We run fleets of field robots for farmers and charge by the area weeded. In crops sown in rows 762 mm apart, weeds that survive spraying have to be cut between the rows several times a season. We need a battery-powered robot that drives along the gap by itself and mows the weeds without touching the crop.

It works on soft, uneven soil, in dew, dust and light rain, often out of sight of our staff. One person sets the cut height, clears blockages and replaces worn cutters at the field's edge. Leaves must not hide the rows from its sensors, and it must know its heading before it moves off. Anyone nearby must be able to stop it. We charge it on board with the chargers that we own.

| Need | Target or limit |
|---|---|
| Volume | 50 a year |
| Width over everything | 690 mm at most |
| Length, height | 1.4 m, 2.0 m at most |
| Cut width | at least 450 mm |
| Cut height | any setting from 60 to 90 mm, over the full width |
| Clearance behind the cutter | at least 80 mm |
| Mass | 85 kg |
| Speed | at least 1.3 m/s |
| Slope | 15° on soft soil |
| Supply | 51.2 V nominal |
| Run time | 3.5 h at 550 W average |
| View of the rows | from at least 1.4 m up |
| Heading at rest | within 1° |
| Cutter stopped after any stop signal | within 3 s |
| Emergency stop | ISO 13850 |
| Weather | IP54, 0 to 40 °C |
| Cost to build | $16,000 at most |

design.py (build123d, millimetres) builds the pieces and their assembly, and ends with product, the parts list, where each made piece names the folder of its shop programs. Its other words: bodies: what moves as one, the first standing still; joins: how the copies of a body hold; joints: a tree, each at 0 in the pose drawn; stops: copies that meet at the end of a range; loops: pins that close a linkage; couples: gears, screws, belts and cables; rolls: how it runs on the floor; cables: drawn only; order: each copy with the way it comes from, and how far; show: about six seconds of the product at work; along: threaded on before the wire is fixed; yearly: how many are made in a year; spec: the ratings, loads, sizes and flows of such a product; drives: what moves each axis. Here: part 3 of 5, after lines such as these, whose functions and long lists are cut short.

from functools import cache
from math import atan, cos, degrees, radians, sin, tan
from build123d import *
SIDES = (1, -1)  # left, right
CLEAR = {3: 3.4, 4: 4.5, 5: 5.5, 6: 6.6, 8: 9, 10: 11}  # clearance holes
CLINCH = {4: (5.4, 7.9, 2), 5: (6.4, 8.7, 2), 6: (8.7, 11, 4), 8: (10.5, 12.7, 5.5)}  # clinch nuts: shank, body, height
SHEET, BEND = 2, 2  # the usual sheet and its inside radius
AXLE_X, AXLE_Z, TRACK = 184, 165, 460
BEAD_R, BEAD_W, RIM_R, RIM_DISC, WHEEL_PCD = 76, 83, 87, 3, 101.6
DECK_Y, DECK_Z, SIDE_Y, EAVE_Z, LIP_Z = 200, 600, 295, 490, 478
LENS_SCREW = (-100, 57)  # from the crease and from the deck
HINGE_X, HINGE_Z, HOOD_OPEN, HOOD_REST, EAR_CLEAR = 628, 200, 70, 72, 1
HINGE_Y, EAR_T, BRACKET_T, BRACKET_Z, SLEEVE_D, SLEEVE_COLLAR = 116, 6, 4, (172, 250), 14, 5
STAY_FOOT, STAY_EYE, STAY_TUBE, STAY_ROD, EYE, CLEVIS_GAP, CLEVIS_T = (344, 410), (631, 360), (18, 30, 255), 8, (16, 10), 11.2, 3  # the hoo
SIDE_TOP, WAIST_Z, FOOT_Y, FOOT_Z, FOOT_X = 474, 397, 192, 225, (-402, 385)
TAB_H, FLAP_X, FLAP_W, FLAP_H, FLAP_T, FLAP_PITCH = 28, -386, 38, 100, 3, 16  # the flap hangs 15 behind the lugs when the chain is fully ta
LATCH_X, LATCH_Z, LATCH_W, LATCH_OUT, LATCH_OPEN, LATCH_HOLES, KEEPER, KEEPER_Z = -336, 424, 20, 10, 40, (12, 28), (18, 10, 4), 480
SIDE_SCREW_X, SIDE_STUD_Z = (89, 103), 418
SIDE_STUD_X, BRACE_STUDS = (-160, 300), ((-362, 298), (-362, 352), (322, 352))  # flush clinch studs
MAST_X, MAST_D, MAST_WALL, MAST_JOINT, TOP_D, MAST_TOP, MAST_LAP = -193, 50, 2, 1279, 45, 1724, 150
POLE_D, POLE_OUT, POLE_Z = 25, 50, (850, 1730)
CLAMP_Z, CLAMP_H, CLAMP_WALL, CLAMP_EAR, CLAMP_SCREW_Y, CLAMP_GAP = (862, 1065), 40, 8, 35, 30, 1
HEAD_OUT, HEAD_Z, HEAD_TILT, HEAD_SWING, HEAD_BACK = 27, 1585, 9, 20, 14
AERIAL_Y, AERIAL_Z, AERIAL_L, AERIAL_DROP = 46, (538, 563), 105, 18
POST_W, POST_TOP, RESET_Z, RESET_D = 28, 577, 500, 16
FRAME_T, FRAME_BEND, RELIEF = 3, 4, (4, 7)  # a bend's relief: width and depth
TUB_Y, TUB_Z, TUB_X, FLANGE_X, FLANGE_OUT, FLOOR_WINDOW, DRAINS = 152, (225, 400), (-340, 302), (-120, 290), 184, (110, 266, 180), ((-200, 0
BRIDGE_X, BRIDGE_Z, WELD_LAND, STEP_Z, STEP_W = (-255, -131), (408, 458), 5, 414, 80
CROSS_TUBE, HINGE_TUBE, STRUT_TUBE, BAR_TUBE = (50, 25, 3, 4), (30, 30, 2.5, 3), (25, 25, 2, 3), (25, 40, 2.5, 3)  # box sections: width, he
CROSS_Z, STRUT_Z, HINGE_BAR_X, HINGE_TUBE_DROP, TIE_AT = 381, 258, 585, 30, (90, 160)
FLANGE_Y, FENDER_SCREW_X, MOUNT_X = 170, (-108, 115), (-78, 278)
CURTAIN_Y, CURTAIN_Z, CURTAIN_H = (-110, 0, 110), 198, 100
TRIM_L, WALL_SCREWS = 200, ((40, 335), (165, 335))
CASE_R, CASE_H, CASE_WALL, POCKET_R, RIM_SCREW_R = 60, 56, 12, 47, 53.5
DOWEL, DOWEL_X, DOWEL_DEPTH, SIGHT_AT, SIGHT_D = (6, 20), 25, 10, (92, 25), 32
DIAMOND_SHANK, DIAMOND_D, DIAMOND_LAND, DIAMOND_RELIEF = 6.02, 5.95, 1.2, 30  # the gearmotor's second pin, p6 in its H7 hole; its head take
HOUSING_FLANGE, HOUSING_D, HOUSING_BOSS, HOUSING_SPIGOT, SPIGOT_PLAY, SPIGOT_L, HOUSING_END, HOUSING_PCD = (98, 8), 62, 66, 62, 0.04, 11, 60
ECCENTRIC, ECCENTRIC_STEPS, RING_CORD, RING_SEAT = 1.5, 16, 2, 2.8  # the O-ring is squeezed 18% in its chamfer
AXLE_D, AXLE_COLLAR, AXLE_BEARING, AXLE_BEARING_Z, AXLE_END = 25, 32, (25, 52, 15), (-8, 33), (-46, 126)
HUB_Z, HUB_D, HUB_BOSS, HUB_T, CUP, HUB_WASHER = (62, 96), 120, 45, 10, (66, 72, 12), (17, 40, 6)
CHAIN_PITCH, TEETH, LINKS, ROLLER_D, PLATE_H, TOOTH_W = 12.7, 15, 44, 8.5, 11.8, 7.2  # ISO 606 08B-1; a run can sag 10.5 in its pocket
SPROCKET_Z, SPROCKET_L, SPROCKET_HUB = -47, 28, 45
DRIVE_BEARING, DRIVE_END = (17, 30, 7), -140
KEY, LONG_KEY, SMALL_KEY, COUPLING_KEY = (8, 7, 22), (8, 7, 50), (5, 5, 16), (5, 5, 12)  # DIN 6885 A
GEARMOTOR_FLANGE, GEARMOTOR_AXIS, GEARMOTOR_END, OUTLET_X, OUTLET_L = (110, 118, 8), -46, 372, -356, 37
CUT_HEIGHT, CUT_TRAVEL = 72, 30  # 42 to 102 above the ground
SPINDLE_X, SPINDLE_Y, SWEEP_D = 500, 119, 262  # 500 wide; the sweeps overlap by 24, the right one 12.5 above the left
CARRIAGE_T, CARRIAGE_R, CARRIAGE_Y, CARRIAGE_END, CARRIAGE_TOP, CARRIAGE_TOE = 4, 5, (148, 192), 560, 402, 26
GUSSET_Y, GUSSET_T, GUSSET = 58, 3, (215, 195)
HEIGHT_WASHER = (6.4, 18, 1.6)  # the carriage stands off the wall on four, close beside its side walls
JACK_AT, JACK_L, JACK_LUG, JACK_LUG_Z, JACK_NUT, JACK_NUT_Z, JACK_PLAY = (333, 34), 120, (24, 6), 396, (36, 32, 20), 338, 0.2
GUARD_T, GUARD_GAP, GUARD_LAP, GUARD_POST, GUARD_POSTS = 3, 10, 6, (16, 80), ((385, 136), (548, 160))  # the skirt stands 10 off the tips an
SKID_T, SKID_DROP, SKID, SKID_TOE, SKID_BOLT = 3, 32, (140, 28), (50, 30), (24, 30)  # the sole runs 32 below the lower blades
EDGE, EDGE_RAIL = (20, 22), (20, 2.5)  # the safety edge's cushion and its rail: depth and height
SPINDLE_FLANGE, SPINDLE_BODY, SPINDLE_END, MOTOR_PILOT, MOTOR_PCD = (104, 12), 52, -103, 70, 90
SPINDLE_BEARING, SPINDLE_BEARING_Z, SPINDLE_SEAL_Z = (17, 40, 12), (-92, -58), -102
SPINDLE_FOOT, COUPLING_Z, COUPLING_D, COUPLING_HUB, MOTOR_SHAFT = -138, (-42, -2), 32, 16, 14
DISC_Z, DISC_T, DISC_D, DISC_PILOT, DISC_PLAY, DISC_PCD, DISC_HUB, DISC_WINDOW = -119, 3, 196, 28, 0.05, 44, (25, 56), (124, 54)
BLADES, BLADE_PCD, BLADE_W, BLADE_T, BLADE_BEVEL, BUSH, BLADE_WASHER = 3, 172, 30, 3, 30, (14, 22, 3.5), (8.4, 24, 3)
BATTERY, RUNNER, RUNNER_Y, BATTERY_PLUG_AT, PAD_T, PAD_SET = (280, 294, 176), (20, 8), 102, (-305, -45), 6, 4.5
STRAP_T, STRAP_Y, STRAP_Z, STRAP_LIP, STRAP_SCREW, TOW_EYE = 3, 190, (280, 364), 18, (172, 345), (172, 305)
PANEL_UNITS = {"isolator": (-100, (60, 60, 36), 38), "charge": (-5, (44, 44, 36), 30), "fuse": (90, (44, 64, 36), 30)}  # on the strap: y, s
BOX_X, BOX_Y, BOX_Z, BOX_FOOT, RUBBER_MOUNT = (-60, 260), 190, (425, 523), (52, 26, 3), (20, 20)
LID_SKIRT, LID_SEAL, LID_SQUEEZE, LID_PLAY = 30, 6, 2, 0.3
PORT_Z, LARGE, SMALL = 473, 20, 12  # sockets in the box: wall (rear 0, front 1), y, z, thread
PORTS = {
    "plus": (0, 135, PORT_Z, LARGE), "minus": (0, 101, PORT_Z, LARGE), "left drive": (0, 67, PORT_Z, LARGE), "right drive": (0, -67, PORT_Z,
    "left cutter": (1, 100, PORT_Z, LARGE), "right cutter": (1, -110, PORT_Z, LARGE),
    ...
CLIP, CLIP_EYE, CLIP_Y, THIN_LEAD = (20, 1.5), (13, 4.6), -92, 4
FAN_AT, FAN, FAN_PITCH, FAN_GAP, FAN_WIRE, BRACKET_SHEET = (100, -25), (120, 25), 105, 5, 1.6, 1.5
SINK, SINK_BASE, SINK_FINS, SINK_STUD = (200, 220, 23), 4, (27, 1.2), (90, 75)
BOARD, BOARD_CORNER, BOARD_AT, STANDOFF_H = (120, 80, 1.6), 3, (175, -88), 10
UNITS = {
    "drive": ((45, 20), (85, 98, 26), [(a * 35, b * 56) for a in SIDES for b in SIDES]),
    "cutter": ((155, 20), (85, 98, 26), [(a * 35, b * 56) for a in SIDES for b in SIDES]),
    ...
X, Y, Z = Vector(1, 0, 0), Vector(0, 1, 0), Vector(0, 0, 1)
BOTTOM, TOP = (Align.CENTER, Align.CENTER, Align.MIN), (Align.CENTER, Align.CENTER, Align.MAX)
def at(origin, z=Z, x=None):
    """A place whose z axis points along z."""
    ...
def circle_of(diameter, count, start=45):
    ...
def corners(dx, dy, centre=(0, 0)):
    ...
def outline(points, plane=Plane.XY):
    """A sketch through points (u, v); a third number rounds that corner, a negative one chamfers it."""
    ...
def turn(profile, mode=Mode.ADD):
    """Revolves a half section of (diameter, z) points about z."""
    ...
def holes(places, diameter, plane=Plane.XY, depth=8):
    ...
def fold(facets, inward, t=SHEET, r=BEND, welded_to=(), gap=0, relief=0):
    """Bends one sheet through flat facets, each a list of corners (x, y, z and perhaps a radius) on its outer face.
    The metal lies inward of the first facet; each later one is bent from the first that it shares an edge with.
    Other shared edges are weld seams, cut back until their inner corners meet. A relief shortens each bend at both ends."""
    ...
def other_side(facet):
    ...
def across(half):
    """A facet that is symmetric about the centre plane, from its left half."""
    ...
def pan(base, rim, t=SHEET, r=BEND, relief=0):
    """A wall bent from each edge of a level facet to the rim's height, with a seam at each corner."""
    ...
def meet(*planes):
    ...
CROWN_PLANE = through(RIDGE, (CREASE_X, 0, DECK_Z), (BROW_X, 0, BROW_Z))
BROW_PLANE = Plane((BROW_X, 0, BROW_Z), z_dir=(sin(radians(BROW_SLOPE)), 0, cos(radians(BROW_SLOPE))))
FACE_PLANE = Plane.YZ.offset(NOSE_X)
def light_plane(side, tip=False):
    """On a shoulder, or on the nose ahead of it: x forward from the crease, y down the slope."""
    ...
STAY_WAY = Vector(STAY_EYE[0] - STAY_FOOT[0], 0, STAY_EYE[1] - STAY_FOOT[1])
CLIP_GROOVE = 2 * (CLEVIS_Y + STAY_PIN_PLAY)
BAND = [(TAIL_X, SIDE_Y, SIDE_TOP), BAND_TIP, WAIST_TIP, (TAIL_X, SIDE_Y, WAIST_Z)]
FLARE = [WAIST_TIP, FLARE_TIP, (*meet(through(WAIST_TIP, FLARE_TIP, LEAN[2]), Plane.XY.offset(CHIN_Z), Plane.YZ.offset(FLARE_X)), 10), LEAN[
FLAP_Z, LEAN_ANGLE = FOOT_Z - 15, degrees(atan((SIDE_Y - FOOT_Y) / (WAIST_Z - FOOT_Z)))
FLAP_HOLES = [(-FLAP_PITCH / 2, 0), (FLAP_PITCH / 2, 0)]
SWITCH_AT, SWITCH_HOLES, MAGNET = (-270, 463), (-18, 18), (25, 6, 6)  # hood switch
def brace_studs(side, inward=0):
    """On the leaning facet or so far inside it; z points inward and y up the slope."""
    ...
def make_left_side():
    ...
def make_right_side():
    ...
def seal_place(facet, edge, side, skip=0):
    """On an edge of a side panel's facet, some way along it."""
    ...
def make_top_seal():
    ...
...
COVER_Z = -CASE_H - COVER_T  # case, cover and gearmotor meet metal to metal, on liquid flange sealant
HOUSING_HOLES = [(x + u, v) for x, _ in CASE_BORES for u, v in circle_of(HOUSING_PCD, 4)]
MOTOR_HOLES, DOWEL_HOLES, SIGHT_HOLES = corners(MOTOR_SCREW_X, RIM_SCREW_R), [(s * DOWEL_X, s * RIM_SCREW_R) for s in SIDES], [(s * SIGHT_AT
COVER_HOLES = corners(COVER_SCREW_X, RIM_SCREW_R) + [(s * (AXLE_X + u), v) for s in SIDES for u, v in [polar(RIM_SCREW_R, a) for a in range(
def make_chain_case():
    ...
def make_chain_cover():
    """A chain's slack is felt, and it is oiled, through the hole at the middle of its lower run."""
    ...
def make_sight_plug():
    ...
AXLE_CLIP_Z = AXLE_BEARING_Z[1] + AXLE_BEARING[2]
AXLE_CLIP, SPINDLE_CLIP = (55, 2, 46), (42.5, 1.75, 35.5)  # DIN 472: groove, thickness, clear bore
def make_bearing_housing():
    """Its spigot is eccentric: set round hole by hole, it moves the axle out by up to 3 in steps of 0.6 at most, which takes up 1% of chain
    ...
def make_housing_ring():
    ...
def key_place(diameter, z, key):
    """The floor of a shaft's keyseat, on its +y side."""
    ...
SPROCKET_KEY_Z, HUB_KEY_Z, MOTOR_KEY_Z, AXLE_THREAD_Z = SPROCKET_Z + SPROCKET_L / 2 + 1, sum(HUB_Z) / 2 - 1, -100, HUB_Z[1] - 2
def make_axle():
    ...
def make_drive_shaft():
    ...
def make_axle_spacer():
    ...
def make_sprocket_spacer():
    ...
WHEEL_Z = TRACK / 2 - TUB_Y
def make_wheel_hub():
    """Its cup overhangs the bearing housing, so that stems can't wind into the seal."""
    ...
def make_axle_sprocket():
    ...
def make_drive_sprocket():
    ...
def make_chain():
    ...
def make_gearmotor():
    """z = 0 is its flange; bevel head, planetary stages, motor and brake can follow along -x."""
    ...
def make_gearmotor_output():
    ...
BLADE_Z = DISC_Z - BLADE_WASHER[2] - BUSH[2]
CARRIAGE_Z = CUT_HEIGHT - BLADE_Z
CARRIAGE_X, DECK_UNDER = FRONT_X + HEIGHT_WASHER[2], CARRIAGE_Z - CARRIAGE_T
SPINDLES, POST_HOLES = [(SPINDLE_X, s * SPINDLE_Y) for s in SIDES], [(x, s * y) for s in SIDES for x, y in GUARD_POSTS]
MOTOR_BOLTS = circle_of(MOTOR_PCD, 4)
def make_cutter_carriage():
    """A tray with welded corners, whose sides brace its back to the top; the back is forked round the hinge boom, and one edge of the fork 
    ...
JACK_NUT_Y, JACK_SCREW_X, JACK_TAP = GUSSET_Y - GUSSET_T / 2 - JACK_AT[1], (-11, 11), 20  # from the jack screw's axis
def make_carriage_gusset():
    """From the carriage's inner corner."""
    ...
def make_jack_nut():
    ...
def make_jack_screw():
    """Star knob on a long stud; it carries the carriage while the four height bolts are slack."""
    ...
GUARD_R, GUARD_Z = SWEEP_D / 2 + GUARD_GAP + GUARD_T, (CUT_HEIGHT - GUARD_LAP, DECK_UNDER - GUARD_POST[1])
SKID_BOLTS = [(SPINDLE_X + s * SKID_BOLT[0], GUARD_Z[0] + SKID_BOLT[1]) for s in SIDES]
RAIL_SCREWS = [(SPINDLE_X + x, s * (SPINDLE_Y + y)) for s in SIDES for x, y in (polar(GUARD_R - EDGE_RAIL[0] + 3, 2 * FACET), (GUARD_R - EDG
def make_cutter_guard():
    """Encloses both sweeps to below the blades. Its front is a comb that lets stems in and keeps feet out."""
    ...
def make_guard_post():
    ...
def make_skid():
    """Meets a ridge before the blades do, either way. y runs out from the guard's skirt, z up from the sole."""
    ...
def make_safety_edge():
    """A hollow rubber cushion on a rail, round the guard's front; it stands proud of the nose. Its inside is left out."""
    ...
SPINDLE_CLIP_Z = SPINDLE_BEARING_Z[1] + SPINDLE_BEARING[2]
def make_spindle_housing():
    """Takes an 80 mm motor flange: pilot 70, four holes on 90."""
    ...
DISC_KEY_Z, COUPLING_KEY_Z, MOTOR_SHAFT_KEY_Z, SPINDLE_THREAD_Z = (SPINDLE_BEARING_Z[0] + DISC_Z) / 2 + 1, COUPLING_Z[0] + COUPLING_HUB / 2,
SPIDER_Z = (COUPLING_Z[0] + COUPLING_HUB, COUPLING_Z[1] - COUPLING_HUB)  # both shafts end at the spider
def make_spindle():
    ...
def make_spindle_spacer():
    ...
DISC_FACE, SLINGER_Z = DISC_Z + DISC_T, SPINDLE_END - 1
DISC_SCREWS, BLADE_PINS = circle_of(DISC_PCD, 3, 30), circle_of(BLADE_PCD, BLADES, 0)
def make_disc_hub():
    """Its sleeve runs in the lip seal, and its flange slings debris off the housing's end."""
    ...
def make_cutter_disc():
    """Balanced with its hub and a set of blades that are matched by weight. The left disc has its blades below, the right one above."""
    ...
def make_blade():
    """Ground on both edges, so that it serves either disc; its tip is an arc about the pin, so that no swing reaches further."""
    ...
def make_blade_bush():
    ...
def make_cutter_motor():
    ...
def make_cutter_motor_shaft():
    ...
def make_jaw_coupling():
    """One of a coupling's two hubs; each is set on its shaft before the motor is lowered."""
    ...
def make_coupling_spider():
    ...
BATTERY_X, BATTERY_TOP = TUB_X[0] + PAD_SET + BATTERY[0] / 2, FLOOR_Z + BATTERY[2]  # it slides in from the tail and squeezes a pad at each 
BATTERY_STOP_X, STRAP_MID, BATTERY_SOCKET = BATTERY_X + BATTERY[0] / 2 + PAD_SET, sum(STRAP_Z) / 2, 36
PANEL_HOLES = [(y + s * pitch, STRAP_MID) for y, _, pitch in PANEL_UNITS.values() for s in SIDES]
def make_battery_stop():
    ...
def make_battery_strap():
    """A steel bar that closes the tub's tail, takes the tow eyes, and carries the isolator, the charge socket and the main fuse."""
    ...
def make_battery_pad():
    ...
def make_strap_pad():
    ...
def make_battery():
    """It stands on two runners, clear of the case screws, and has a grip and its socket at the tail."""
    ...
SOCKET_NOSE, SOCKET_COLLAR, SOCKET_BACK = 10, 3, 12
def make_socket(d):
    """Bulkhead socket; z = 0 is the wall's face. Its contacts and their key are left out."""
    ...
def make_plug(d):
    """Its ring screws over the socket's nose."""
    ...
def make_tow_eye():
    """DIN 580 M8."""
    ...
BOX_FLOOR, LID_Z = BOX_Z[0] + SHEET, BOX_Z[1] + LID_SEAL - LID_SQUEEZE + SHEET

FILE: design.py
LID_SCREWS = [(x, BOX_Z[1] - 13) for x in (BOX_X[0] + 40, sum(BOX_X) / 2, BOX_X[1] - 40)]
BOX_MOUNTS = [(x, s * FLANGE_Y) for s in SIDES for x in MOUNT_X]
BOARD_HOLES = corners(BOARD[0] / 2 - 5, BOARD[1] / 2 - 5)
STANDOFFS = [(BOARD_AT[0] + u, BOARD_AT[1] + v) for u, v in BOARD_HOLES]
SINK_HOLES, FAN_HOLES, FAN_TOP = corners(*SINK_STUD, FAN_AT), corners(FAN_PITCH / 2, FAN_PITCH / 2, FAN_AT), BOX_Z[0] - SINK[2] - FAN_GAP


def unit_holes(*names):
    return [(UNITS[n][0][0] + u, UNITS[n][0][1] + v) for n in names for u, v in UNITS[n][2]]


def make_electronics_box():
    with BuildPart() as box:
        pan(across([(x, BOX_Y, BOX_Z[0]) for x in BOX_X]), BOX_Z[1])
        floor = Plane.XY.offset(BOX_FLOOR)
        holes(unit_holes(*UNITS) + SINK_HOLES, 4, floor)
        holes(STANDOFFS, 4.2, floor)
        for wall, y, z, d in PORTS.values():
            holes([(y, z)], d + 0.3, Plane.YZ.offset(BOX_X[wall]))
        holes(LID_SCREWS, CLINCH[4][0], Plane.XZ, BOX_Y + 1)
    return box.part


def make_box_foot():
    """Welded under the box, so that no screw goes through its floor and it lifts off shut."""
    length, width, thickness = BOX_FOOT
    with BuildPart() as foot:
        with BuildSketch():
            with Locations(((length - width) / 2, 0)):
                RectangleRounded(length, width, 6)
        extrude(amount=-thickness)
        holes([(0, 0)], CLEAR[6])
    return foot.part


def make_box_lid():
    lap = SHEET + LID_PLAY
    with BuildPart() as lid:
        pan(across([(x, BOX_Y + lap, LID_Z) for x in (BOX_X[0] - lap, BOX_X[1] + lap)]), LID_Z - LID_SKIRT)
        holes(LID_SCREWS, CLEAR[4], Plane.XZ, BOX_Y + 5)
    return lid.part


def make_lid_gasket():
    with BuildPart() as gasket:
        with BuildSketch():
            RectangleRounded(BOX_X[1] - BOX_X[0], 2 * BOX_Y, 2)
            RectangleRounded(BOX_X[1] - BOX_X[0] - 24, 2 * BOX_Y - 24, 4, mode=Mode.SUBTRACT)
        extrude(amount=-LID_SEAL)
    return gasket.part


def make_heat_sink():
    """Outside the box's floor, on thermal paste, under the controllers and the computer; z = 0 is its back."""
    (length, width, height), (count, fin) = SINK, SINK_FINS
    with BuildPart() as sink:
        with GridLocations(1, (width - fin) / (count - 1), 1, count):
            Box(length, fin, height, align=TOP)
        holes(corners(*SINK_STUD), 22, depth=height)
        Box(length, width, SINK_BASE, align=TOP)
        holes(corners(*SINK_STUD), CLEAR[4])
    return sink.part


def make_fan_bracket():
    """Its top shrouds the fins: the fan draws air from the open tail along them, and blows it out through the tub's floor."""
    (aft, z), (fore, _) = WALL_SCREWS
    ends = [(aft - 15, INSIDE_Y, FAN_TOP), (fore + 15, INSIDE_Y, FAN_TOP)]
    leg = [*ends, *[(x, y, z - 12, 8) for x, y, _ in ends[::-1]]]
    with BuildPart() as bracket:
        fold([across(ends), leg, other_side(leg)], -Z, BRACKET_SHEET)
        holes([FAN_AT], FAN[0] - 4, Plane.XY.offset(FAN_TOP))
        holes(FAN_HOLES, CLEAR[4], Plane.XY.offset(FAN_TOP))
        holes(WALL_SCREWS, CLINCH[6][0], Plane.XZ, TUB_Y)
    return bracket.part


def make_fan():
    """Frame and rotor are drawn as one piece."""
    size, depth = FAN
    with BuildPart() as fan:
        with BuildSketch():
            RectangleRounded(size, size, 7)
            Circle(size / 2 - 2, mode=Mode.SUBTRACT)
        extrude(amount=-depth)
        Cylinder(22, depth, align=TOP)
        with Locations((0, 0, -depth)), PolarLocations(39, 4, 45):
            Box(40, 4, 3, align=BOTTOM)
        with Locations((0, 0, -10)), PolarLocations(38, 7):
            Box(34, 22, 1.2, rotation=(40, 0, 0))
        holes(corners(FAN_PITCH / 2, FAN_PITCH / 2), CLEAR[4], depth=depth)
    return fan.part


def make_fan_guard():
    """Its wire is drawn square."""
    places = corners(FAN_PITCH / 2, FAN_PITCH / 2)
    with BuildPart() as guard:
        with BuildSketch():
            for radius in range(57, 10, -7):
                Circle(radius)
                Circle(radius - FAN_WIRE, mode=Mode.SUBTRACT)
            for angle in (45, -45):
                Rectangle(FAN_PITCH * 2**0.5, FAN_WIRE, rotation=angle)
            with Locations(*places):
                Circle(CLEAR[4] / 2 + FAN_WIRE)
        extrude(amount=-FAN_WIRE)
        holes(places, CLEAR[4])
    return guard.part


def make_safety_board():
    with BuildPart() as board:
        with BuildSketch():
            RectangleRounded(*BOARD[:2], BOARD_CORNER)
        extrude(amount=BOARD[2])
        holes(BOARD_HOLES, 3.2)
    return board.part


FOOT_T = 3


def cased_unit(name, fins=0, round_body=False):
    """A sealed unit on a foot with fixing holes."""
    _, (length, width, height), places = UNITS[name]
    with BuildPart() as unit:
        with BuildSketch():
            RectangleRounded(max(length, 2 * places[0][0] + 12), max(width, 2 * places[0][1] + 12), 4)
        extrude(amount=FOOT_T)
        with BuildSketch():
            Circle(length / 2) if round_body else RectangleRounded(length - 1, width - 1, 4)
        extrude(amount=height)
        if fins:
            with Locations((0, 0, height)), GridLocations(1, (width - 16) / (fins - 1), 1, fins):
                Box(length, 4, 8, mode=Mode.SUBTRACT)
        holes(places, CLEAR[4])
    return unit.part


def make_motor_controller():
    return cased_unit("drive", fins=11)


def make_contactor():
    return cased_unit("contactor A", round_body=True)


def make_fuse_block():
    return cased_unit("fuses")


def make_converter():
    return cased_unit("converter", fins=6)


def make_computer():
    return cased_unit("computer", fins=12)


def make_receiver():
    return cased_unit("receiver")


def panel_unit(name, knob, height):
    """Surface mounted; z = 0 is the strap's face."""
    _, (width, tall, depth), pitch = PANEL_UNITS[name]
    with BuildPart() as unit:
        with BuildSketch():
            RectangleRounded(2 * pitch + 12, 24, 6)
        extrude(amount=FOOT_T)
        with BuildSketch():
            RectangleRounded(width, tall, 6)
        extrude(amount=depth)
        turn([(0, depth), (knob, depth), (knob, depth + height, min(knob, 2 * height) / 4), (0, depth + height)])
        holes([(s * pitch, 0) for s in SIDES], CLEAR[4])
    return unit.part


def make_isolator():
    return panel_unit("isolator", 44, 18)


def make_charge_socket():
    return panel_unit("charge", 34, 10)


def make_main_fuse():
    return panel_unit("fuse", 34, 12)


def make_hood_switch():
    with BuildPart() as switch:
        Box(2 * SWITCH_HOLES[1] + 10, 14, FOOT_T, align=BOTTOM)
        Box(22, 14, 9, align=BOTTOM)
        holes([(x, 0) for x in SWITCH_HOLES], CLEAR[4])
    return switch.part


def make_hood_magnet():
    """Magnetised along x, as the reeds lie: 21 above them it gives 7 mT along their blades, and they need 2."""
    with BuildPart() as magnet:
        Box(*MAGNET, align=BOTTOM)
    return magnet.part


def make_rubber_mount():
    diameter, height = RUBBER_MOUNT
    with BuildPart() as mount:
        turn([(0, -10), (6, -10, -0.6), (6, 0), (diameter, 0), (diameter, 2), (diameter - 3, height / 2), (diameter, height - 2), (diameter, height), (6, height), (6, height - 10), (0, height - 10)])
    return mount.part


PLUG_END = 30


def make_lead_plug():
    """Sealed plug and socket in the camera's lead."""
    with BuildPart() as plug:
        turn([(0, -PLUG_END), (10, -PLUG_END), (16, -14), (24, -12), (24, 8, -2), (18, 8), (10, PLUG_END), (0, PLUG_END)])
    return plug.part


# ---------------------------------------------------------------- standard parts
HEADS = {"ISO4762": {3: (5.5, 3), 4: (7, 4), 5: (8.5, 5), 6: (10, 6), 8: (13, 8), 10: (16, 10)}, "ISO7380": {3: (5.7, 1.65), 4: (7.6, 2.2), 5: (9.5, 2.75), 6: (10.5, 3.3), 8: (14, 4.4)}}
FLATS, LOCK_NUT = {4: 7, 5: 8, 6: 10, 8: 13, 10: 16, 12: 18, 16: 24}, {4: (3.2, 5), 5: (4.7, 6.2), 6: (5.2, 7), 8: (6.8, 9.2), 10: (8.4, 11.4), 12: (10.8, 14.4), 16: (14.8, 19.6)}


def hexagon(flats, height, plane=Plane.XY, mode=Mode.ADD):
    with BuildSketch(plane) as sketch:
        RegularPolygon(flats / 2, 6, major_radius=False)
    extrude(sketch.sketch, amount=height, mode=mode)


@cache
def make_screw(kind, d, length):
    with BuildPart() as screw:
        turn([(0, -length), (d, -length, -0.1 * d), (d, 0), (0, 0)])
        if kind == "ISO4017":
            hexagon(FLATS[d], round(0.66 * d, 1))
        else:
            across_head, height = HEADS[kind][d]
            crown = [(across_head, height, -0.1 * d)] if kind == "ISO4762" else [(across_head, 0.15 * height), (0.85 * across_head, 0.5 * height), (0.8 * d, height)]
            turn([(0, 0), (across_head, 0), *crown, (0, height)])
            hexagon(d * (0.8 if kind == "ISO4762" else 0.6), -height / 2, Plane.XY.offset(height), Mode.SUBTRACT)
    return screw.part


@cache
def make_wood_screw(d, length):
    with BuildPart() as screw:
        turn([(0, -length), (0.3, -length), (d, 1.2 * d - length), (d, -d / 2), (2 * d, 0), (0, 0)])
    return screw.part


@cache
def make_lock_nut(d):
    body, height = LOCK_NUT[d]
    with BuildPart() as nut:
        hexagon(FLATS[d], body)
        turn([(0, body), (0.94 * FLATS[d], body), (0.8 * FLATS[d], height), (0, height)])
        holes([(0, 0)], d, depth=height)
    return nut.part


@cache
def make_thin_nut(d, flats, height):
    with BuildPart() as nut:
        hexagon(flats, height)
        holes([(0, 0)], d, depth=height)
    return nut.part


@cache
def make_ring(bore, outside, height, z=0):
    """Washers and inserts."""
    with BuildPart() as ring:
        turn([(bore, z), (outside, z), (outside, z + height), (bore, z + height)])
    return ring.part


@cache
def make_clinch_nut(d):
    shank, body, height = CLINCH[d]
    with BuildPart() as nut:
        turn([(d, -0.9), (shank, -0.9), (shank, 0), (body, 0), (body, height), (d, height)])
    return nut.part


BLIND_NUT, STANDOFF_TAP = (7.5, 10), 6  # depth of thread and length


def make_blind_nut():
    (shank, body, _), (depth, length) = CLINCH[4], BLIND_NUT
    with BuildPart() as nut:
        turn([(4, -0.9), (shank, -0.9), (shank, 0), (body, 0), (body, 2), (shank, 2), (shank, length, -0.5), (0, length), (0, depth), (4, depth)])
    return nut.part


def make_standoff():
    with BuildPart() as standoff:
        Cylinder(2.1, STANDOFF_H, align=BOTTOM)
        holes([(0, 0)], 3, Plane.XY.offset(STANDOFF_H), STANDOFF_TAP)
    return standoff.part


@cache
def make_stud(d, length):
    with BuildPart() as stud:
        turn([(0, 0), (d, 0), (d, length, -0.12 * d), (0, length)])
    return stud.part


@cache
def make_bearing_ring(bearing, inner):
    bore, outside, width = bearing
    race = bore + 0.32 * (outside - bore)
    with BuildPart() as ring:
        turn([(bore, 0, -0.3), (race, 0), (race, width), (bore, width, -0.3)] if inner else [(race + 0.6, 0), (outside, 0, -0.3), (outside, width, -0.3), (race + 0.6, width)])
    return ring.part


@cache
def make_lip_seal(shaft, bore):
    with BuildPart() as seal:
        turn([(shaft, 1), (shaft + 3, 1), (shaft + 4, 4.5), (bore - 4, 4.5), (bore - 4, 0), (bore, 0, -0.5), (bore, 7), (shaft, 7), (shaft, 6.2), (shaft + 1.6, 4), (shaft, 1.8)])
    return seal.part


@cache
def make_circlip(clip):
    groove, thickness, bore = clip
    with BuildPart() as ring:
        turn([(bore, 0), (groove, 0), (groove, thickness), (bore, thickness)])
        Box(groove, 12, 2 * thickness, align=(Align.MIN, Align.CENTER, Align.CENTER), mode=Mode.SUBTRACT)
    return ring.part


@cache
def make_key(key):
    with BuildPart() as bar:
        with BuildSketch():
            SlotOverall(key[2], key[0])
        extrude(amount=key[1])
    return bar.part


@cache
def make_dowel():
    diameter, length = DOWEL
    with BuildPart() as pin:
        turn([(0, 0), (diameter, 0, -0.6), (diameter, length, -0.6), (0, length)])
    return pin.part


@cache
def make_diamond_pin():
    """Its head is relieved along x, which is set toward the round dowel, so that it only stops the gearmotor turning."""
    diameter, length = DIAMOND_SHANK, DOWEL[1]
    land, waist = DIAMOND_LAND / 2, DIAMOND_LAND / 2 + DIAMOND_D / 2 * tan(radians(DIAMOND_RELIEF))
    with BuildPart() as pin:
        turn([(0, 0), (diameter, 0, -0.6), (diameter, DOWEL_DEPTH), (DIAMOND_D, DOWEL_DEPTH), (DIAMOND_D, length, -0.6), (0, length)])
        for s in SIDES:
            flats = [(s * land, DIAMOND_D / 2), (s * waist, 0), (s * land, -DIAMOND_D / 2), (s * diameter, -DIAMOND_D / 2), (s * diameter, DIAMOND_D / 2)]
            extrude(outline(flats, Plane.XY.offset(DOWEL_DEPTH)), amount=length, mode=Mode.SUBTRACT)
    return pin.part


@cache
def make_set_screw(d, length):
    with BuildPart() as screw:
        turn([(0, -length), (d, -length, -0.18 * d), (d, 0), (0, 0)])
        hexagon(d / 2, -0.6 * d, mode=Mode.SUBTRACT)
    return screw.part


# ---------------------------------------------------------------- where the copies go
OVER, BACK, HALF_TURN = Rot(180, 0, 0), Rot(0, 180, 0), Rot(0, 0, 180)


def upright(places, z):
    return [Pos(x, y, z) for x, y in places]


def hanging(places, z):
    return [Pos(x, y, z) * OVER for x, y in places]


def on_each(frames, places):
    return [frame * place for frame in frames for place in places]


def outside(places, y, inward=False):
    """At (x, z) on both flanks, left first, facing out or in; the place's y axis points up if it faces out, down if in."""
    return [at((x, s * y, z), Y * s * (-1 if inward else 1), X * -s) for s in SIDES for x, z in places]


def plates(y, thickness, x=0, z=0):
    """A pair of flat pieces, drawn in x and z, whose inner faces lie y from the centre plane."""
    return [at((x, s * (y + thickness / 2) + thickness / 2, z), -Y) for s in SIDES]


def facing(places, x, way):
    return [at((x, y, z), X * way) for y, z in places]


def on_light(side, tip=False, lift=0):
    return Location(light_plane(side, tip)) * Pos(0, 0, lift if light_plane(side, tip).z_dir.Z > 0 else -lift - SHEET)


MODULES = [at((0, s * TUB_Y, AXLE_Z), Y * s, X * s) for s in SIDES]
AXLE_ENDS = [(module, end * s) for module, s in zip(MODULES, SIDES) for end in (-1, 1)]  # left rear, left front, right rear, right front
AXLES = [module * Pos(end * AXLE_X, 0, 0) for module, end in AXLE_ENDS]
DRIVES = [module * HALF_TURN for module in MODULES]
GEARMOTORS = [module * Pos(0, 0, COVER_Z) * Rot(0, 0, 90 - 90 * s) for module, s in zip(MODULES, SIDES)]
DOWELS = [at((x, y, DOWEL_DEPTH - CASE_H), -Z, Vector(-x, -y, 0)) for x, y in DOWEL_HOLES]
AXLE_SPROCKETS = [axle * (Pos(0, 0, SPROCKET_Z) if end > 0 else Pos(0, 0, SPROCKET_Z + SPROCKET_L) * BACK) for axle, (_, end) in zip(AXLES, AXLE_ENDS)]
CHAINS = [module * Pos(0, 0, SPROCKET_Z + SPROCKET_L / 2 + end * (SPROCKET_L - TOOTH_W) / 2) * Rot(0, 90 - 90 * end, 0) for module, end in AXLE_ENDS]
HOUSINGS = [axle * Rot(0, 0, 90 - 90 * end) for axle, (_, end) in zip(AXLES, AXLE_ENDS)]  # set for new chains
WHEELS = [axle * Pos(0, 0, WHEEL_Z) for axle in AXLES]
ROTORS = upright(SPINDLES, CARRIAGE_Z)
PIN_FRAMES = (Pos(BLADE_PCD / 2, 0, BLADE_Z), Pos(BLADE_PCD / 2, 0, DISC_FACE + DISC_Z - BLADE_Z) * OVER)  # under the left disc, over the right one
BLADE_PIVOTS = [rotor * Rot(0, 0, 360 * k / BLADES) * frame for rotor, frame in zip(ROTORS, PIN_FRAMES) for k in range(BLADES)]
BLADE_PLACES = BLADE_PIVOTS[:BLADES] + [p * Pos(0, 0, BUSH[2]) * OVER for p in BLADE_PIVOTS[BLADES:]]
COUPLING_HUBS = on_each(ROTORS, [Pos(0, 0, COUPLING_Z[0]), Pos(0, 0, COUPLING_Z[1]) * BACK])
JACK, GUARD_Y = Pos(*JACK_AT), SPINDLE_Y + GUARD_R
JACK_SEAT = JACK * Pos(0, 0, JACK_LUG_Z + JACK_LUG[1] + 2)
LATCHES = outside([(LATCH_X, LATCH_Z)], SIDE_Y + LATCH_OUT)
FLAP_SCREWS = [(FLAP_X + x, FLAP_Z) for x, _ in FLAP_HOLES]
SWITCH_STUDS = [(SWITCH_AT[0] + x, SWITCH_AT[1]) for x in SWITCH_HOLES]
HINGE = [(HINGE_X, HINGE_Z)]
HINGE_BOOM = Pos(FRONT_X, 0, CROSS_Z) * Rot(0, HINGE_TUBE_DROP, 0)
STAY = at((STAY_FOOT[0], 0, STAY_FOOT[1]), STAY_WAY, Y.cross(STAY_WAY))
STAY_PINS = [at((x, -CLIP_GROOVE / 2, z), Y, -Z) for x, z in (STAY_FOOT, STAY_EYE)]


def under_hood(plane, x, y, z):
    """On the inside of a facet, with x up the nose or astern."""
    inward = -plane.z_dir if plane.z_dir.dot(X + Z) > 0 else plane.z_dir
    point = Vector(meet(plane, Plane.XZ.offset(-y), Plane.XY.offset(z) if x is None else Plane.YZ.offset(x)))
    return at(point + inward * SHEET, inward, Y.cross(inward))


DECK_PLANE, LINK_X = Plane.XY.offset(DECK_Z), 330
CLIPS = [*[under_hood(FACE_PLANE, None, CLIP_Y, z) for z in (300, 410)], under_hood(BROW_PLANE, 610, CLIP_Y, None), under_hood(CROWN_PLANE, 490, CLIP_Y, None),
         *[under_hood(DECK_PLANE, x, CLIP_Y, None) for x in (270, 130, -10)], *[under_hood(DECK_PLANE, LINK_X, y, None) * Rot(0, 0, 90) for y in (-150, 0, 150)]]
MAST = Pos(MAST_X, 0, 0)
CLAMPS = [MAST * Pos(0, 0, CLAMP_Z[0]), MAST * Pos(0, 0, CLAMP_Z[1]), MAST * Pos(0, 0, BOOM_Z - CLAMP_H) * HALF_TURN]
HEAD_PIVOT = Pos(MAST_X + POLE_OUT + HEAD_OUT, 0, HEAD_Z)
HEAD_PLACE = HEAD_PIVOT * Rot(0, -HEAD_TILT, 0)
PLUGS = [at((-289, 0, 1067), (1, 0, -0.15), Y), at((-281, 0, 995), -Z)]

CAMERA_PLACE = HEAD_PLACE * Pos(CAMERA_X, 0, CAMERA_TOP)
STRAP_FACE, POST_FACE = TUB_X[0] - STRAP_T, BRIDGE_X[0] - FRAME_T
PANEL_AT = {name: at((STRAP_FACE, unit[0], STRAP_MID), -X) for name, unit in PANEL_UNITS.items()}
UNIT_AT = {name: Pos(*unit[0], BOX_FLOOR) for name, unit in UNITS.items()}
PORT_AT = {name: at((BOX_X[wall], y, z), X * (2 * wall - 1)) for name, (wall, y, z, _) in PORTS.items()}
LARGE_PORTS, SMALL_PORTS = ([PORT_AT[name] for name, port in PORTS.items() if port[3] == d] for d in (LARGE, SMALL))
AERIALS, RESET_AT = [at((POST_FACE, AERIAL_Y, z), -X, Z) for z in AERIAL_Z], at((POST_FACE, AERIAL_Y, RESET_Z), -X)
BRACE_FACES = brace_studs(1) + brace_studs(-1)
SIDE_STUDS, SIDE_SCREWS = ([(x, SIDE_STUD_Z) for x in row] for row in (SIDE_STUD_X, SIDE_SCREW_X))
LENS_SCREWS = [on_light(s) * Pos(*LENS_SCREW) * (Pos(0, 0, SHEET) if light_plane(s).z_dir.Z > 0 else OVER) for s in SIDES]


if __name__ == "__main__":
    tyre, rim, chain, bearing_housing, axle, hub, blade = make_tyre(), make_rim(), make_chain(), make_bearing_housing(), make_axle(), make_wheel_hub(), make_blade()
    chain_case, axle_sprocket, clamp_cap, saddle, wrap = make_chain_case(), make_axle_sprocket(), make_clamp_cap(), make_pole_saddle(), make_cable_wrap()
    assembly = Compound(children=[
        Location() * make_tub(),  # Tub-1
        Location() * make_front_wall(),  # Front wall-1
        Location() * make_rear_wall(),  # Rear wall-1
        Pos(MAST_X, 0, STEP_Z) * make_mast_step(),  # Mast step-1
        at((POST_FACE, AERIAL_Y, 0), X) * make_aerial_post(),  # Aerial post-1
        Location() * make_battery_stop(),  # Battery stop-1
        JACK * Pos(0, 0, JACK_LUG_Z) * make_jack_lug(),  # Jack lug-1
        Pos(TUB_X[1] - CROSS_TUBE[0] / 2, 0, CROSS_Z) * make_cross_member(),  # Cross member-1
        HINGE_BOOM * make_hinge_boom(),  # Hinge boom-1
        Pos(FRONT_X, 0, STRUT_Z) * make_hinge_strut(),  # Hinge strut-1
        Pos(HINGE_BAR_X + BAR_TUBE[0] / 2, 0, HINGE_BAR_Z) * make_hinge_bar(),  # Hinge bar-1
        *[p * make_hinge_ear() for p in plates(HINGE_Y - EAR_T, EAR_T)],  # Hinge ear
        *[p * make_stay_lug() for p in plates(CLEVIS_GAP / 2, CLEVIS_T)],  # Stay lug
        *[HINGE_BOOM * at((x, 0, 0), X) * make_cable_tie() for x in TIE_AT],  # Cable tie
        *[at((x - s * FRAME_T / 2, -TRIM_L / 2, BRIDGE_Z[0]), -X, Y) * make_shelf_trim() for s, x in zip((-1, 1), BRIDGE_X)],  # Shelf trim
        *[p * make_clinch_nut(6) for p in hanging(FLANGE_HOLES, TUB_Z[1] - FRAME_T)],  # Tub nut
        *[p * make_clinch_nut(6) for p in hanging(SOCKET_HOLES, BRIDGE_Z[1] - FRAME_T)],  # Shelf nut
        *[p * make_clinch_nut(6) for p in facing(CARRIAGE_HOLES, TUB_X[1], -1)],  # Wall nut
        *[p * make_clinch_nut(6) for p in facing(STRAP_HOLES, TUB_X[0] + FRAME_T, 1)],  # Strap nut
        *[p * make_clinch_nut(8) for p in facing(EYE_HOLES, TUB_X[0] + FRAME_T, 1)],  # Eye nut
        *[p * make_stud(5, 20) for p in facing([(y, CURTAIN_Z) for y in CURTAIN_Y], FRONT_X, -1)],  # Debris flap stud
        at((TUB_X[1] - FLAP_T, 0, CURTAIN_Z), X) * make_debris_flap(),  # Debris flap-1
        at((TUB_X[1] - FLAP_T - SHEET, 0, CURTAIN_Z), X) * make_debris_strip(),  # Debris strip-1
        *[p * make_lock_nut(5) for p in facing([(y, CURTAIN_Z) for y in CURTAIN_Y], TUB_X[1] - FLAP_T - SHEET, -1)],  # Debris flap nut
        Location() * make_belly_plate(),  # Belly plate-1
        *[p * make_screw("ISO7380", 8, 12) for p in hanging(CASE_HOLES, BELLY_Z)],  # Belly screw

        *[p * chain_case for p in MODULES],  # Chain case
        *[p * make_ring(8.4, 16, 1.6) for p in upright(CASE_HOLES, FLOOR_Z)],  # Case washer
        *[p * make_screw("ISO7380", 8, 16) for p in upright(CASE_HOLES, FLOOR_Z + 1.6)],  # Case screw
        *[p * DOWELS[0] * make_dowel() for p in MODULES],  # Gearmotor dowel
        *[p * DOWELS[1] * make_diamond_pin() for p in MODULES],  # Diamond pin
        *[p * Pos(0, 0, COVER_Z) * make_chain_cover() for p in MODULES],  # Chain cover
        *[p * make_screw("ISO7380", 5, 12) for p in on_each(MODULES, hanging(COVER_HOLES, COVER_Z))],  # Cover screw
        *[p * make_sight_plug() for p in on_each(MODULES, upright(SIGHT_HOLES, COVER_Z))],  # Cover plug
        *[p * make_gearmotor() for p in GEARMOTORS],  # Gearmotor
        *[p * Pos(0, 0, COVER_Z) * make_gearmotor_output() for p in DRIVES],  # Gearmotor output
        *[p * make_screw("ISO4762", 6, 25) for p in on_each(MODULES, hanging(MOTOR_HOLES, COVER_Z - GEARMOTOR_FLANGE[2]))],  # Gearmotor screw
        *[p * make_drive_shaft() for p in DRIVES],  # Drive shaft
        *[p * Pos(0, 0, -CASE_WALL) * make_bearing_ring(DRIVE_BEARING, True) for p in DRIVES],  # Drive bearing inner
        *[p * Pos(0, 0, -CASE_WALL) * make_bearing_ring(DRIVE_BEARING, False) for p in DRIVES],  # Drive bearing outer
        *[p * Pos(0, 0, SPROCKET_Z) * make_drive_sprocket() for p in DRIVES],  # Drive sprocket
        *[p * Location(key_place(AXLE_D, MOTOR_KEY_Z, LONG_KEY)) * make_key(LONG_KEY) for p in DRIVES],  # Gearmotor key
        *[p * Location(key_place(AXLE_D, SPROCKET_KEY_Z, KEY)) * make_key(KEY) for p in AXLES + DRIVES],  # Sprocket key
        *[p * make_sprocket_spacer() for p in on_each(AXLES, [Pos(0, 0, SPROCKET_Z + SPROCKET_L)]) + on_each(DRIVES, [Pos(0, 0, SPROCKET_Z) * OVER])],  # Sprocket spacer
        *[p * chain for p in CHAINS],  # Chain
        *[p * bearing_housing for p in HOUSINGS],  # Bearing housing
        *[p * Pos(ECCENTRIC, 0, -0.8) * make_housing_ring() for p in HOUSINGS],  # Housing ring
        *[p * make_screw("ISO4762", 8, 20) for p in on_each(MODULES, upright(HOUSING_HOLES, HOUSING_FLANGE[1]))],  # Housing screw
        *[p * Pos(0, 0, z) * make_bearing_ring(AXLE_BEARING, True) for p in AXLES for z in AXLE_BEARING_Z],  # Axle bearing inner
        *[p * Pos(0, 0, z) * make_bearing_ring(AXLE_BEARING, False) for p in AXLES for z in AXLE_BEARING_Z],  # Axle bearing outer
        *[p * Pos(0, 0, AXLE_BEARING_Z[0] + AXLE_BEARING[2]) * make_axle_spacer() for p in AXLES],  # Axle spacer
        *[p * Pos(0, 0, AXLE_CLIP_Z) * make_circlip(AXLE_CLIP) for p in AXLES],  # Axle circlip
        *[p * Pos(0, 0, HOUSING_END - 8) * make_lip_seal(AXLE_COLLAR, AXLE_BEARING[1]) for p in AXLES],  # Axle seal
        *[p * axle for p in AXLES],  # Axle
        *[p * axle_sprocket for p in AXLE_SPROCKETS],  # Axle sprocket
        *[p * Pos(0, 0, SPROCKET_Z) * OVER * make_ring(8.4, 32, 2.5) for p in AXLES],  # End washer
        *[p * Pos(0, 0, SPROCKET_Z - 2.5) * OVER * make_screw("ISO7380", 8, 20) for p in AXLES],  # End screw
        *[p * Location(key_place(AXLE_D, HUB_KEY_Z, KEY)) * make_key(KEY) for p in AXLES],  # Hub key
        *[p * hub for p in AXLES],  # Wheel hub
        *[p * Pos(0, 0, HUB_Z[1]) * make_ring(*HUB_WASHER) for p in AXLES],  # Hub washer
        *[p * Pos(0, 0, HUB_Z[1] + HUB_WASHER[2]) * make_lock_nut(16) for p in AXLES],  # Hub nut
        *[p * make_screw("ISO4762", 10, 30) for p in on_each(WHEELS, hanging(circle_of(WHEEL_PCD, 4), -HUB_T))],  # Wheel stud
        *[p * rim for p in WHEELS],  # Rim
        *[at(p.position, Y) * tyre for p in WHEELS],  # Tyre
        *[p * make_lock_nut(10) for p in on_each(WHEELS, upright(circle_of(WHEEL_PCD, 4), RIM_DISC))],  # Wheel nut

        Location() * make_cutter_carriage(),  # Cutter carriage-1
        *[p * make_carriage_gusset() for p in plates(GUSSET_Y - GUSSET_T / 2, GUSSET_T, CARRIAGE_X + CARRIAGE_T, CARRIAGE_Z)],  # Carriage gusset
        *[p * make_ring(*HEIGHT_WASHER) for p in facing(CARRIAGE_HOLES, FRONT_X, 1)],  # Height spacer
        *[p * make_ring(*HEIGHT_WASHER) for p in facing(CARRIAGE_HOLES, CARRIAGE_X + CARRIAGE_T, 1)],  # Height washer
        *[p * make_screw("ISO4017", 6, 20) for p in facing(CARRIAGE_HOLES, CARRIAGE_X + CARRIAGE_T + HEIGHT_WASHER[2], 1)],  # Height bolt
        JACK_SEAT * make_jack_screw(),  # Jack screw-1
        *[JACK * Pos(0, 0, z) * make_ring(10.5, 20, 2) for z in (JACK_LUG_Z + JACK_LUG[1], JACK_LUG_Z - JACK_PLAY - 2)],  # Jack washer
        JACK * Pos(0, 0, JACK_LUG_Z - JACK_PLAY - 2) * OVER * make_lock_nut(10),  # Jack lock nut-1
        JACK * Pos(0, 0, JACK_NUT_Z) * make_jack_nut(),  # Jack nut-1
        *[JACK * at((x, JACK_NUT_Y + GUSSET_T, JACK_NUT_Z), Y) * make_screw("ISO7380", 5, 20) for x in JACK_SCREW_X],  # Jack nut screw
        *[p * make_guard_post() for p in upright(POST_HOLES, GUARD_Z[1])],  # Guard post
        *[p * make_screw("ISO7380", 8, 16) for p in upright(POST_HOLES, CARRIAGE_Z) + hanging(POST_HOLES, GUARD_Z[1] - GUARD_T)],  # Post screw
        Location() * make_cutter_guard(),  # Cutter guard-1
        *[Pos(SPINDLE_X, s * GUARD_Y, CUT_HEIGHT - SKID_DROP) * Rot(0, 0, 90 - 90 * s) * make_skid() for s in SIDES],  # Skid
        *[p * make_screw("ISO7380", 6, 16) for p in outside(SKID_BOLTS, GUARD_Y - GUARD_T, inward=True)],  # Skid bolt
        *[p * make_lock_nut(6) for p in outside(SKID_BOLTS, GUARD_Y + SKID_T)],  # Skid nut
        Location() * make_safety_edge(),  # Safety edge-1
        *[p * make_screw("ISO7380", 5, 12) for p in upright(RAIL_SCREWS, GUARD_Z[1] + EDGE_RAIL[1])],  # Rail screw
        *[p * make_lock_nut(5) for p in hanging(RAIL_SCREWS, GUARD_Z[1] - GUARD_T)],  # Rail nut
        *[p * make_spindle_housing() for p in ROTORS],  # Spindle housing
        *[p * Pos(0, 0, z) * make_bearing_ring(SPINDLE_BEARING, True) for p in ROTORS for z in SPINDLE_BEARING_Z],  # Spindle bearing inner
        *[p * Pos(0, 0, z) * make_bearing_ring(SPINDLE_BEARING, False) for p in ROTORS for z in SPINDLE_BEARING_Z],  # Spindle bearing outer
        *[p * Pos(0, 0, SPINDLE_BEARING_Z[0] + SPINDLE_BEARING[2]) * make_spindle_spacer() for p in ROTORS],  # Spindle spacer
        *[p * Pos(0, 0, SPINDLE_CLIP_Z) * make_circlip(SPINDLE_CLIP) for p in ROTORS],  # Spindle circlip
        *[p * Pos(0, 0, SPINDLE_SEAL_Z + 7) * OVER * make_lip_seal(DISC_HUB[0], SPINDLE_BEARING[1]) for p in ROTORS],  # Spindle seal
        *[p * make_spindle() for p in ROTORS],  # Spindle
        *[p * Location(key_place(MOTOR_SHAFT, z, COUPLING_KEY)) * make_key(COUPLING_KEY) for p in ROTORS for z in (COUPLING_KEY_Z, MOTOR_SHAFT_KEY_Z)],  # Coupling key
        *[p * make_jaw_coupling() for p in COUPLING_HUBS],  # Jaw coupling
        *[p * at((0, -MOTOR_SHAFT / 2 - 8, COUPLING_HUB / 2), -Y) * make_set_screw(4, 8) for p in COUPLING_HUBS],  # Coupling screw
        *[p * Pos(0, 0, SPIDER_Z[0]) * make_coupling_spider() for p in ROTORS],  # Coupling spider
        *[p * Pos(0, 0, SPINDLE_FLANGE[1]) * make_cutter_motor() for p in ROTORS],  # Cutter motor
        *[p * Pos(0, 0, SPINDLE_FLANGE[1]) * make_cutter_motor_shaft() for p in ROTORS],  # Cutter motor shaft
        *[p * make_screw("ISO4762", 6, 35) for p in on_each(ROTORS, upright(MOTOR_BOLTS, SPINDLE_FLANGE[1] + 10))],  # Motor bolt
        *[p * make_lock_nut(6) for p in on_each(ROTORS, hanging(MOTOR_BOLTS, -CARRIAGE_T))],  # Motor nut
        *[p * Location(key_place(SPINDLE_BEARING[0], DISC_KEY_Z, SMALL_KEY)) * make_key(SMALL_KEY) for p in ROTORS],  # Disc key
        *[p * make_disc_hub() for p in ROTORS],  # Disc hub
        *[p * Pos(0, 0, DISC_Z) * OVER * make_ring(13, 24, 2.5) for p in ROTORS],  # Spindle washer
        *[p * Pos(0, 0, DISC_Z - 2.5) * OVER * make_lock_nut(12) for p in ROTORS],  # Spindle nut
        *[p * Pos(0, 0, DISC_Z) * make_cutter_disc() for p in ROTORS],  # Cutter disc
        *[p * make_screw("ISO4762", 6, 14) for p in on_each(ROTORS, hanging(DISC_SCREWS, DISC_Z))],  # Disc screw
        *[p * blade for p in BLADE_PLACES],  # Blade
        *[p * make_blade_bush() for p in BLADE_PIVOTS],  # Blade bush
        *[p * Pos(0, 0, BUSH[2]) * make_ring(*BLADE_WASHER) for p in BLADE_PIVOTS],  # Blade washer
        *[p * Pos(0, 0, -2) * OVER * make_screw("ISO7380", 8, 25) for p in BLADE_PIVOTS],  # Blade bolt
        *[p * Pos(0, 0, DISC_FACE - BLADE_Z) * make_lock_nut(8) for p in BLADE_PIVOTS],  # Blade nut

        at((BATTERY_STOP_X, 0, STRAP_MID), -X) * make_battery_pad(),  # Battery pad-1
        Pos(BATTERY_X, 0, FLOOR_Z) * make_battery(),  # Battery-1
        Pos(*BATTERY_PLUG_AT, BATTERY_TOP) * make_plug(BATTERY_SOCKET),  # Battery plug-1
        Location() * make_battery_strap(),  # Battery strap-1
        at((TUB_X[0], 0, STRAP_MID), X) * make_strap_pad(),  # Strap pad-1
        *[p * make_clinch_nut(4) for p in facing(PANEL_HOLES, TUB_X[0], 1)],  # Panel nut
        *[p * make_screw("ISO7380", 6, 12) for p in facing(STRAP_HOLES, STRAP_FACE, -1)],  # Strap screw
        *[p * make_tow_eye() for p in facing(EYE_HOLES, STRAP_FACE, -1)],  # Tow eye
        PANEL_AT["fuse"] * make_main_fuse(),  # Main fuse-1
        PANEL_AT["isolator"] * make_isolator(),  # Isolator-1
        PANEL_AT["charge"] * make_charge_socket(),  # Charge socket-1
        *[p * make_screw("ISO7380", 4, 8) for p in facing(PANEL_HOLES, STRAP_FACE - FOOT_T, -1)],  # Panel screw
        *[p * make_radio_aerial() for p in AERIALS],  # Radio aerial
        *[p * Pos(0, 0, -FRAME_T) * OVER * make_thin_nut(AERIAL_STUD[0], 11, 3) for p in AERIALS],  # Aerial nut
        RESET_AT * make_reset_button(),  # Reset button-1
        RESET_AT * Pos(0, 0, -FRAME_T) * OVER * make_thin_nut(RESET_D, 19, 3),  # Reset nut-1
        Location() * make_fan_bracket(),  # Fan bracket-1
        *[p * make_clinch_nut(6) for p in outside(WALL_SCREWS, INSIDE_Y - BRACKET_SHEET, inward=True)],  # Fan bracket nut
        *[p * make_screw("ISO7380", 6, 12) for p in outside(WALL_SCREWS, TUB_Y)],  # Wall screw
        Pos(*FAN_AT, FAN_TOP - BRACKET_SHEET) * make_fan(),  # Fan-1
        *[p * make_screw("ISO7380", 4, 35) for p in upright(FAN_HOLES, FAN_TOP)],  # Fan screw
        Pos(*FAN_AT, FAN_TOP - BRACKET_SHEET - FAN[1]) * make_fan_guard(),  # Fan guard-1
        *[p * make_lock_nut(4) for p in hanging(FAN_HOLES, FAN_TOP - BRACKET_SHEET - FAN[1] - FAN_WIRE)],  # Fan nut
        *[p * make_rubber_mount() for p in upright(BOX_MOUNTS, FENDER_Z)],  # Rubber mount
        Location() * make_electronics_box(),  # Electronics box-1
        *[Pos(x, y, BOX_Z[0]) * Rot(0, 0, 180 * (x > 0)) * make_box_foot() for x, y in BOX_MOUNTS],  # Box foot
        *[p * make_screw("ISO7380", 6, 12) for p in upright(BOX_MOUNTS, BOX_Z[0])],  # Box screw
        *[p * make_stud(4, 12) for p in upright(unit_holes(*UNITS), BOX_Z[0])],  # Unit stud
        *[p * make_stud(4, 12) for p in hanging(SINK_HOLES, BOX_FLOOR)],  # Sink stud
        Pos(*FAN_AT, BOX_Z[0]) * make_heat_sink(),  # Heat sink-1
        *[p * make_lock_nut(4) for p in hanging(SINK_HOLES, BOX_Z[0] - SINK_BASE)],  # Sink nut
        *[UNIT_AT[name] * make_motor_controller() for name in ("drive", "cutter")],  # Motor controller
        *[UNIT_AT[name] * make_contactor() for name in ("contactor A", "contactor B")],  # Contactor
        UNIT_AT["fuses"] * make_fuse_block(),  # Fuse block-1
        UNIT_AT["converter"] * make_converter(),  # Converter-1
        UNIT_AT["computer"] * make_computer(),  # Computer-1
        UNIT_AT["receiver"] * make_receiver(),  # Satellite receiver-1
        *[p * make_lock_nut(4) for p in upright(unit_holes(*UNITS), BOX_FLOOR + FOOT_T)],  # Unit nut
        *[p * make_standoff() for p in upright(STANDOFFS, BOX_Z[0])],  # Standoff
        Pos(*BOARD_AT, BOX_Z[0] + STANDOFF_H) * make_safety_board(),  # Safety board-1
        *[p * make_screw("ISO4762", 3, 6) for p in upright(STANDOFFS, BOX_Z[0] + STANDOFF_H + BOARD[2])],  # Board screw
        *[p * make_socket(LARGE) for p in LARGE_PORTS],  # Large socket
        *[p * Pos(0, 0, -SHEET) * OVER * make_thin_nut(LARGE, 24, 5) for p in LARGE_PORTS],  # Large socket nut
        *[p * Pos(0, 0, SOCKET_COLLAR) * make_plug(LARGE) for p in LARGE_PORTS],  # Large plug
        *[p * make_socket(SMALL) for p in SMALL_PORTS],  # Small socket
        *[p * Pos(0, 0, -SHEET) * OVER * make_thin_nut(SMALL, 15, 5) for p in SMALL_PORTS],  # Small socket nut
        *[p * Pos(0, 0, SOCKET_COLLAR) * make_plug(SMALL) for p in SMALL_PORTS],  # Small plug
        *[p * make_blind_nut() for p in outside(LID_SCREWS, BOX_Y - SHEET, inward=True)],  # Lid nut
        Location() * make_box_lid(),  # Box lid-1
        Pos(sum(BOX_X) / 2, 0, LID_Z - SHEET) * make_lid_gasket(),  # Lid gasket-1
        *[p * make_screw("ISO7380", 4, 8) for p in outside(LID_SCREWS, BOX_Y + SHEET + LID_PLAY)],  # Lid screw

        Location() * make_left_fender(),  # Left fender-1
        Location() * make_right_fender(),  # Right fender-1
        *[Pos(x, s * FLANGE_Y, FENDER_Z) * make_screw("ISO7380", 6, 12) for s in SIDES for x in FENDER_SCREW_X],  # Fender screw
        Location() * make_left_side(),  # Left side-1
        Location() * make_right_side(),  # Right side-1
        *[p * make_stud(5, 12) for p in outside(SIDE_STUDS, SIDE_Y, inward=True)],  # Side stud
        *[p * make_screw("ISO7380", 5, 12) for p in outside(SIDE_SCREWS, SIDE_Y)],  # Side screw
        *[p * make_lock_nut(5) for p in outside(SIDE_STUDS + SIDE_SCREWS, SIDE_Y - 2 * SHEET, inward=True)],  # Side nut
        *[p * make_stud(5, 16) for p in BRACE_FACES],  # Brace stud
        *[p * Pos(0, 0, SHEET + FRAME_T) * make_ring(5.3, 15, 1.2) for p in BRACE_FACES],  # Brace washer
        *[p * Pos(0, 0, SHEET + FRAME_T + 1.2) * make_lock_nut(5) for p in BRACE_FACES],  # Brace nut
        *[seal_place(BAND, 0, s) * make_top_seal() for s in SIDES],  # Top seal
        *[seal_place(BAND, 1, s, 4) * make_band_seal() for s in SIDES],  # Band seal
        *[seal_place(FLARE, 0, s, 10) * make_cheek_seal() for s in SIDES],  # Cheek seal
        *[p * make_mud_flap() for p in outside([(FLAP_X, FLAP_Z)], FOOT_Y)],  # Mud flap
        *[p * make_flap_strip() for p in outside([(FLAP_X, FLAP_Z)], FOOT_Y + FLAP_T)],  # Flap strip
        *[p * make_screw("ISO7380", 5, 16) for p in outside(FLAP_SCREWS, FOOT_Y + FLAP_T + SHEET)],  # Flap screw
        *[p * make_lock_nut(5) for p in outside(FLAP_SCREWS, FOOT_Y - SHEET, inward=True)],  # Flap nut
        *[p * make_latch_base() for p in LATCHES],  # Latch base
        *[p * make_latch_lever() for p in LATCHES],  # Latch lever
        *[p * make_screw("ISO7380", 4, 8) for p in outside([(LATCH_X, LATCH_Z + z) for z in LATCH_HOLES], SIDE_Y - SHEET, inward=True)],  # Latch screw
        *[p * make_stud(4, 12) for p in outside(SWITCH_STUDS, SIDE_Y, inward=True)[:2]],  # Switch stud
        outside([SWITCH_AT], SIDE_Y - SHEET, inward=True)[0] * make_hood_switch(),  # Hood switch-1
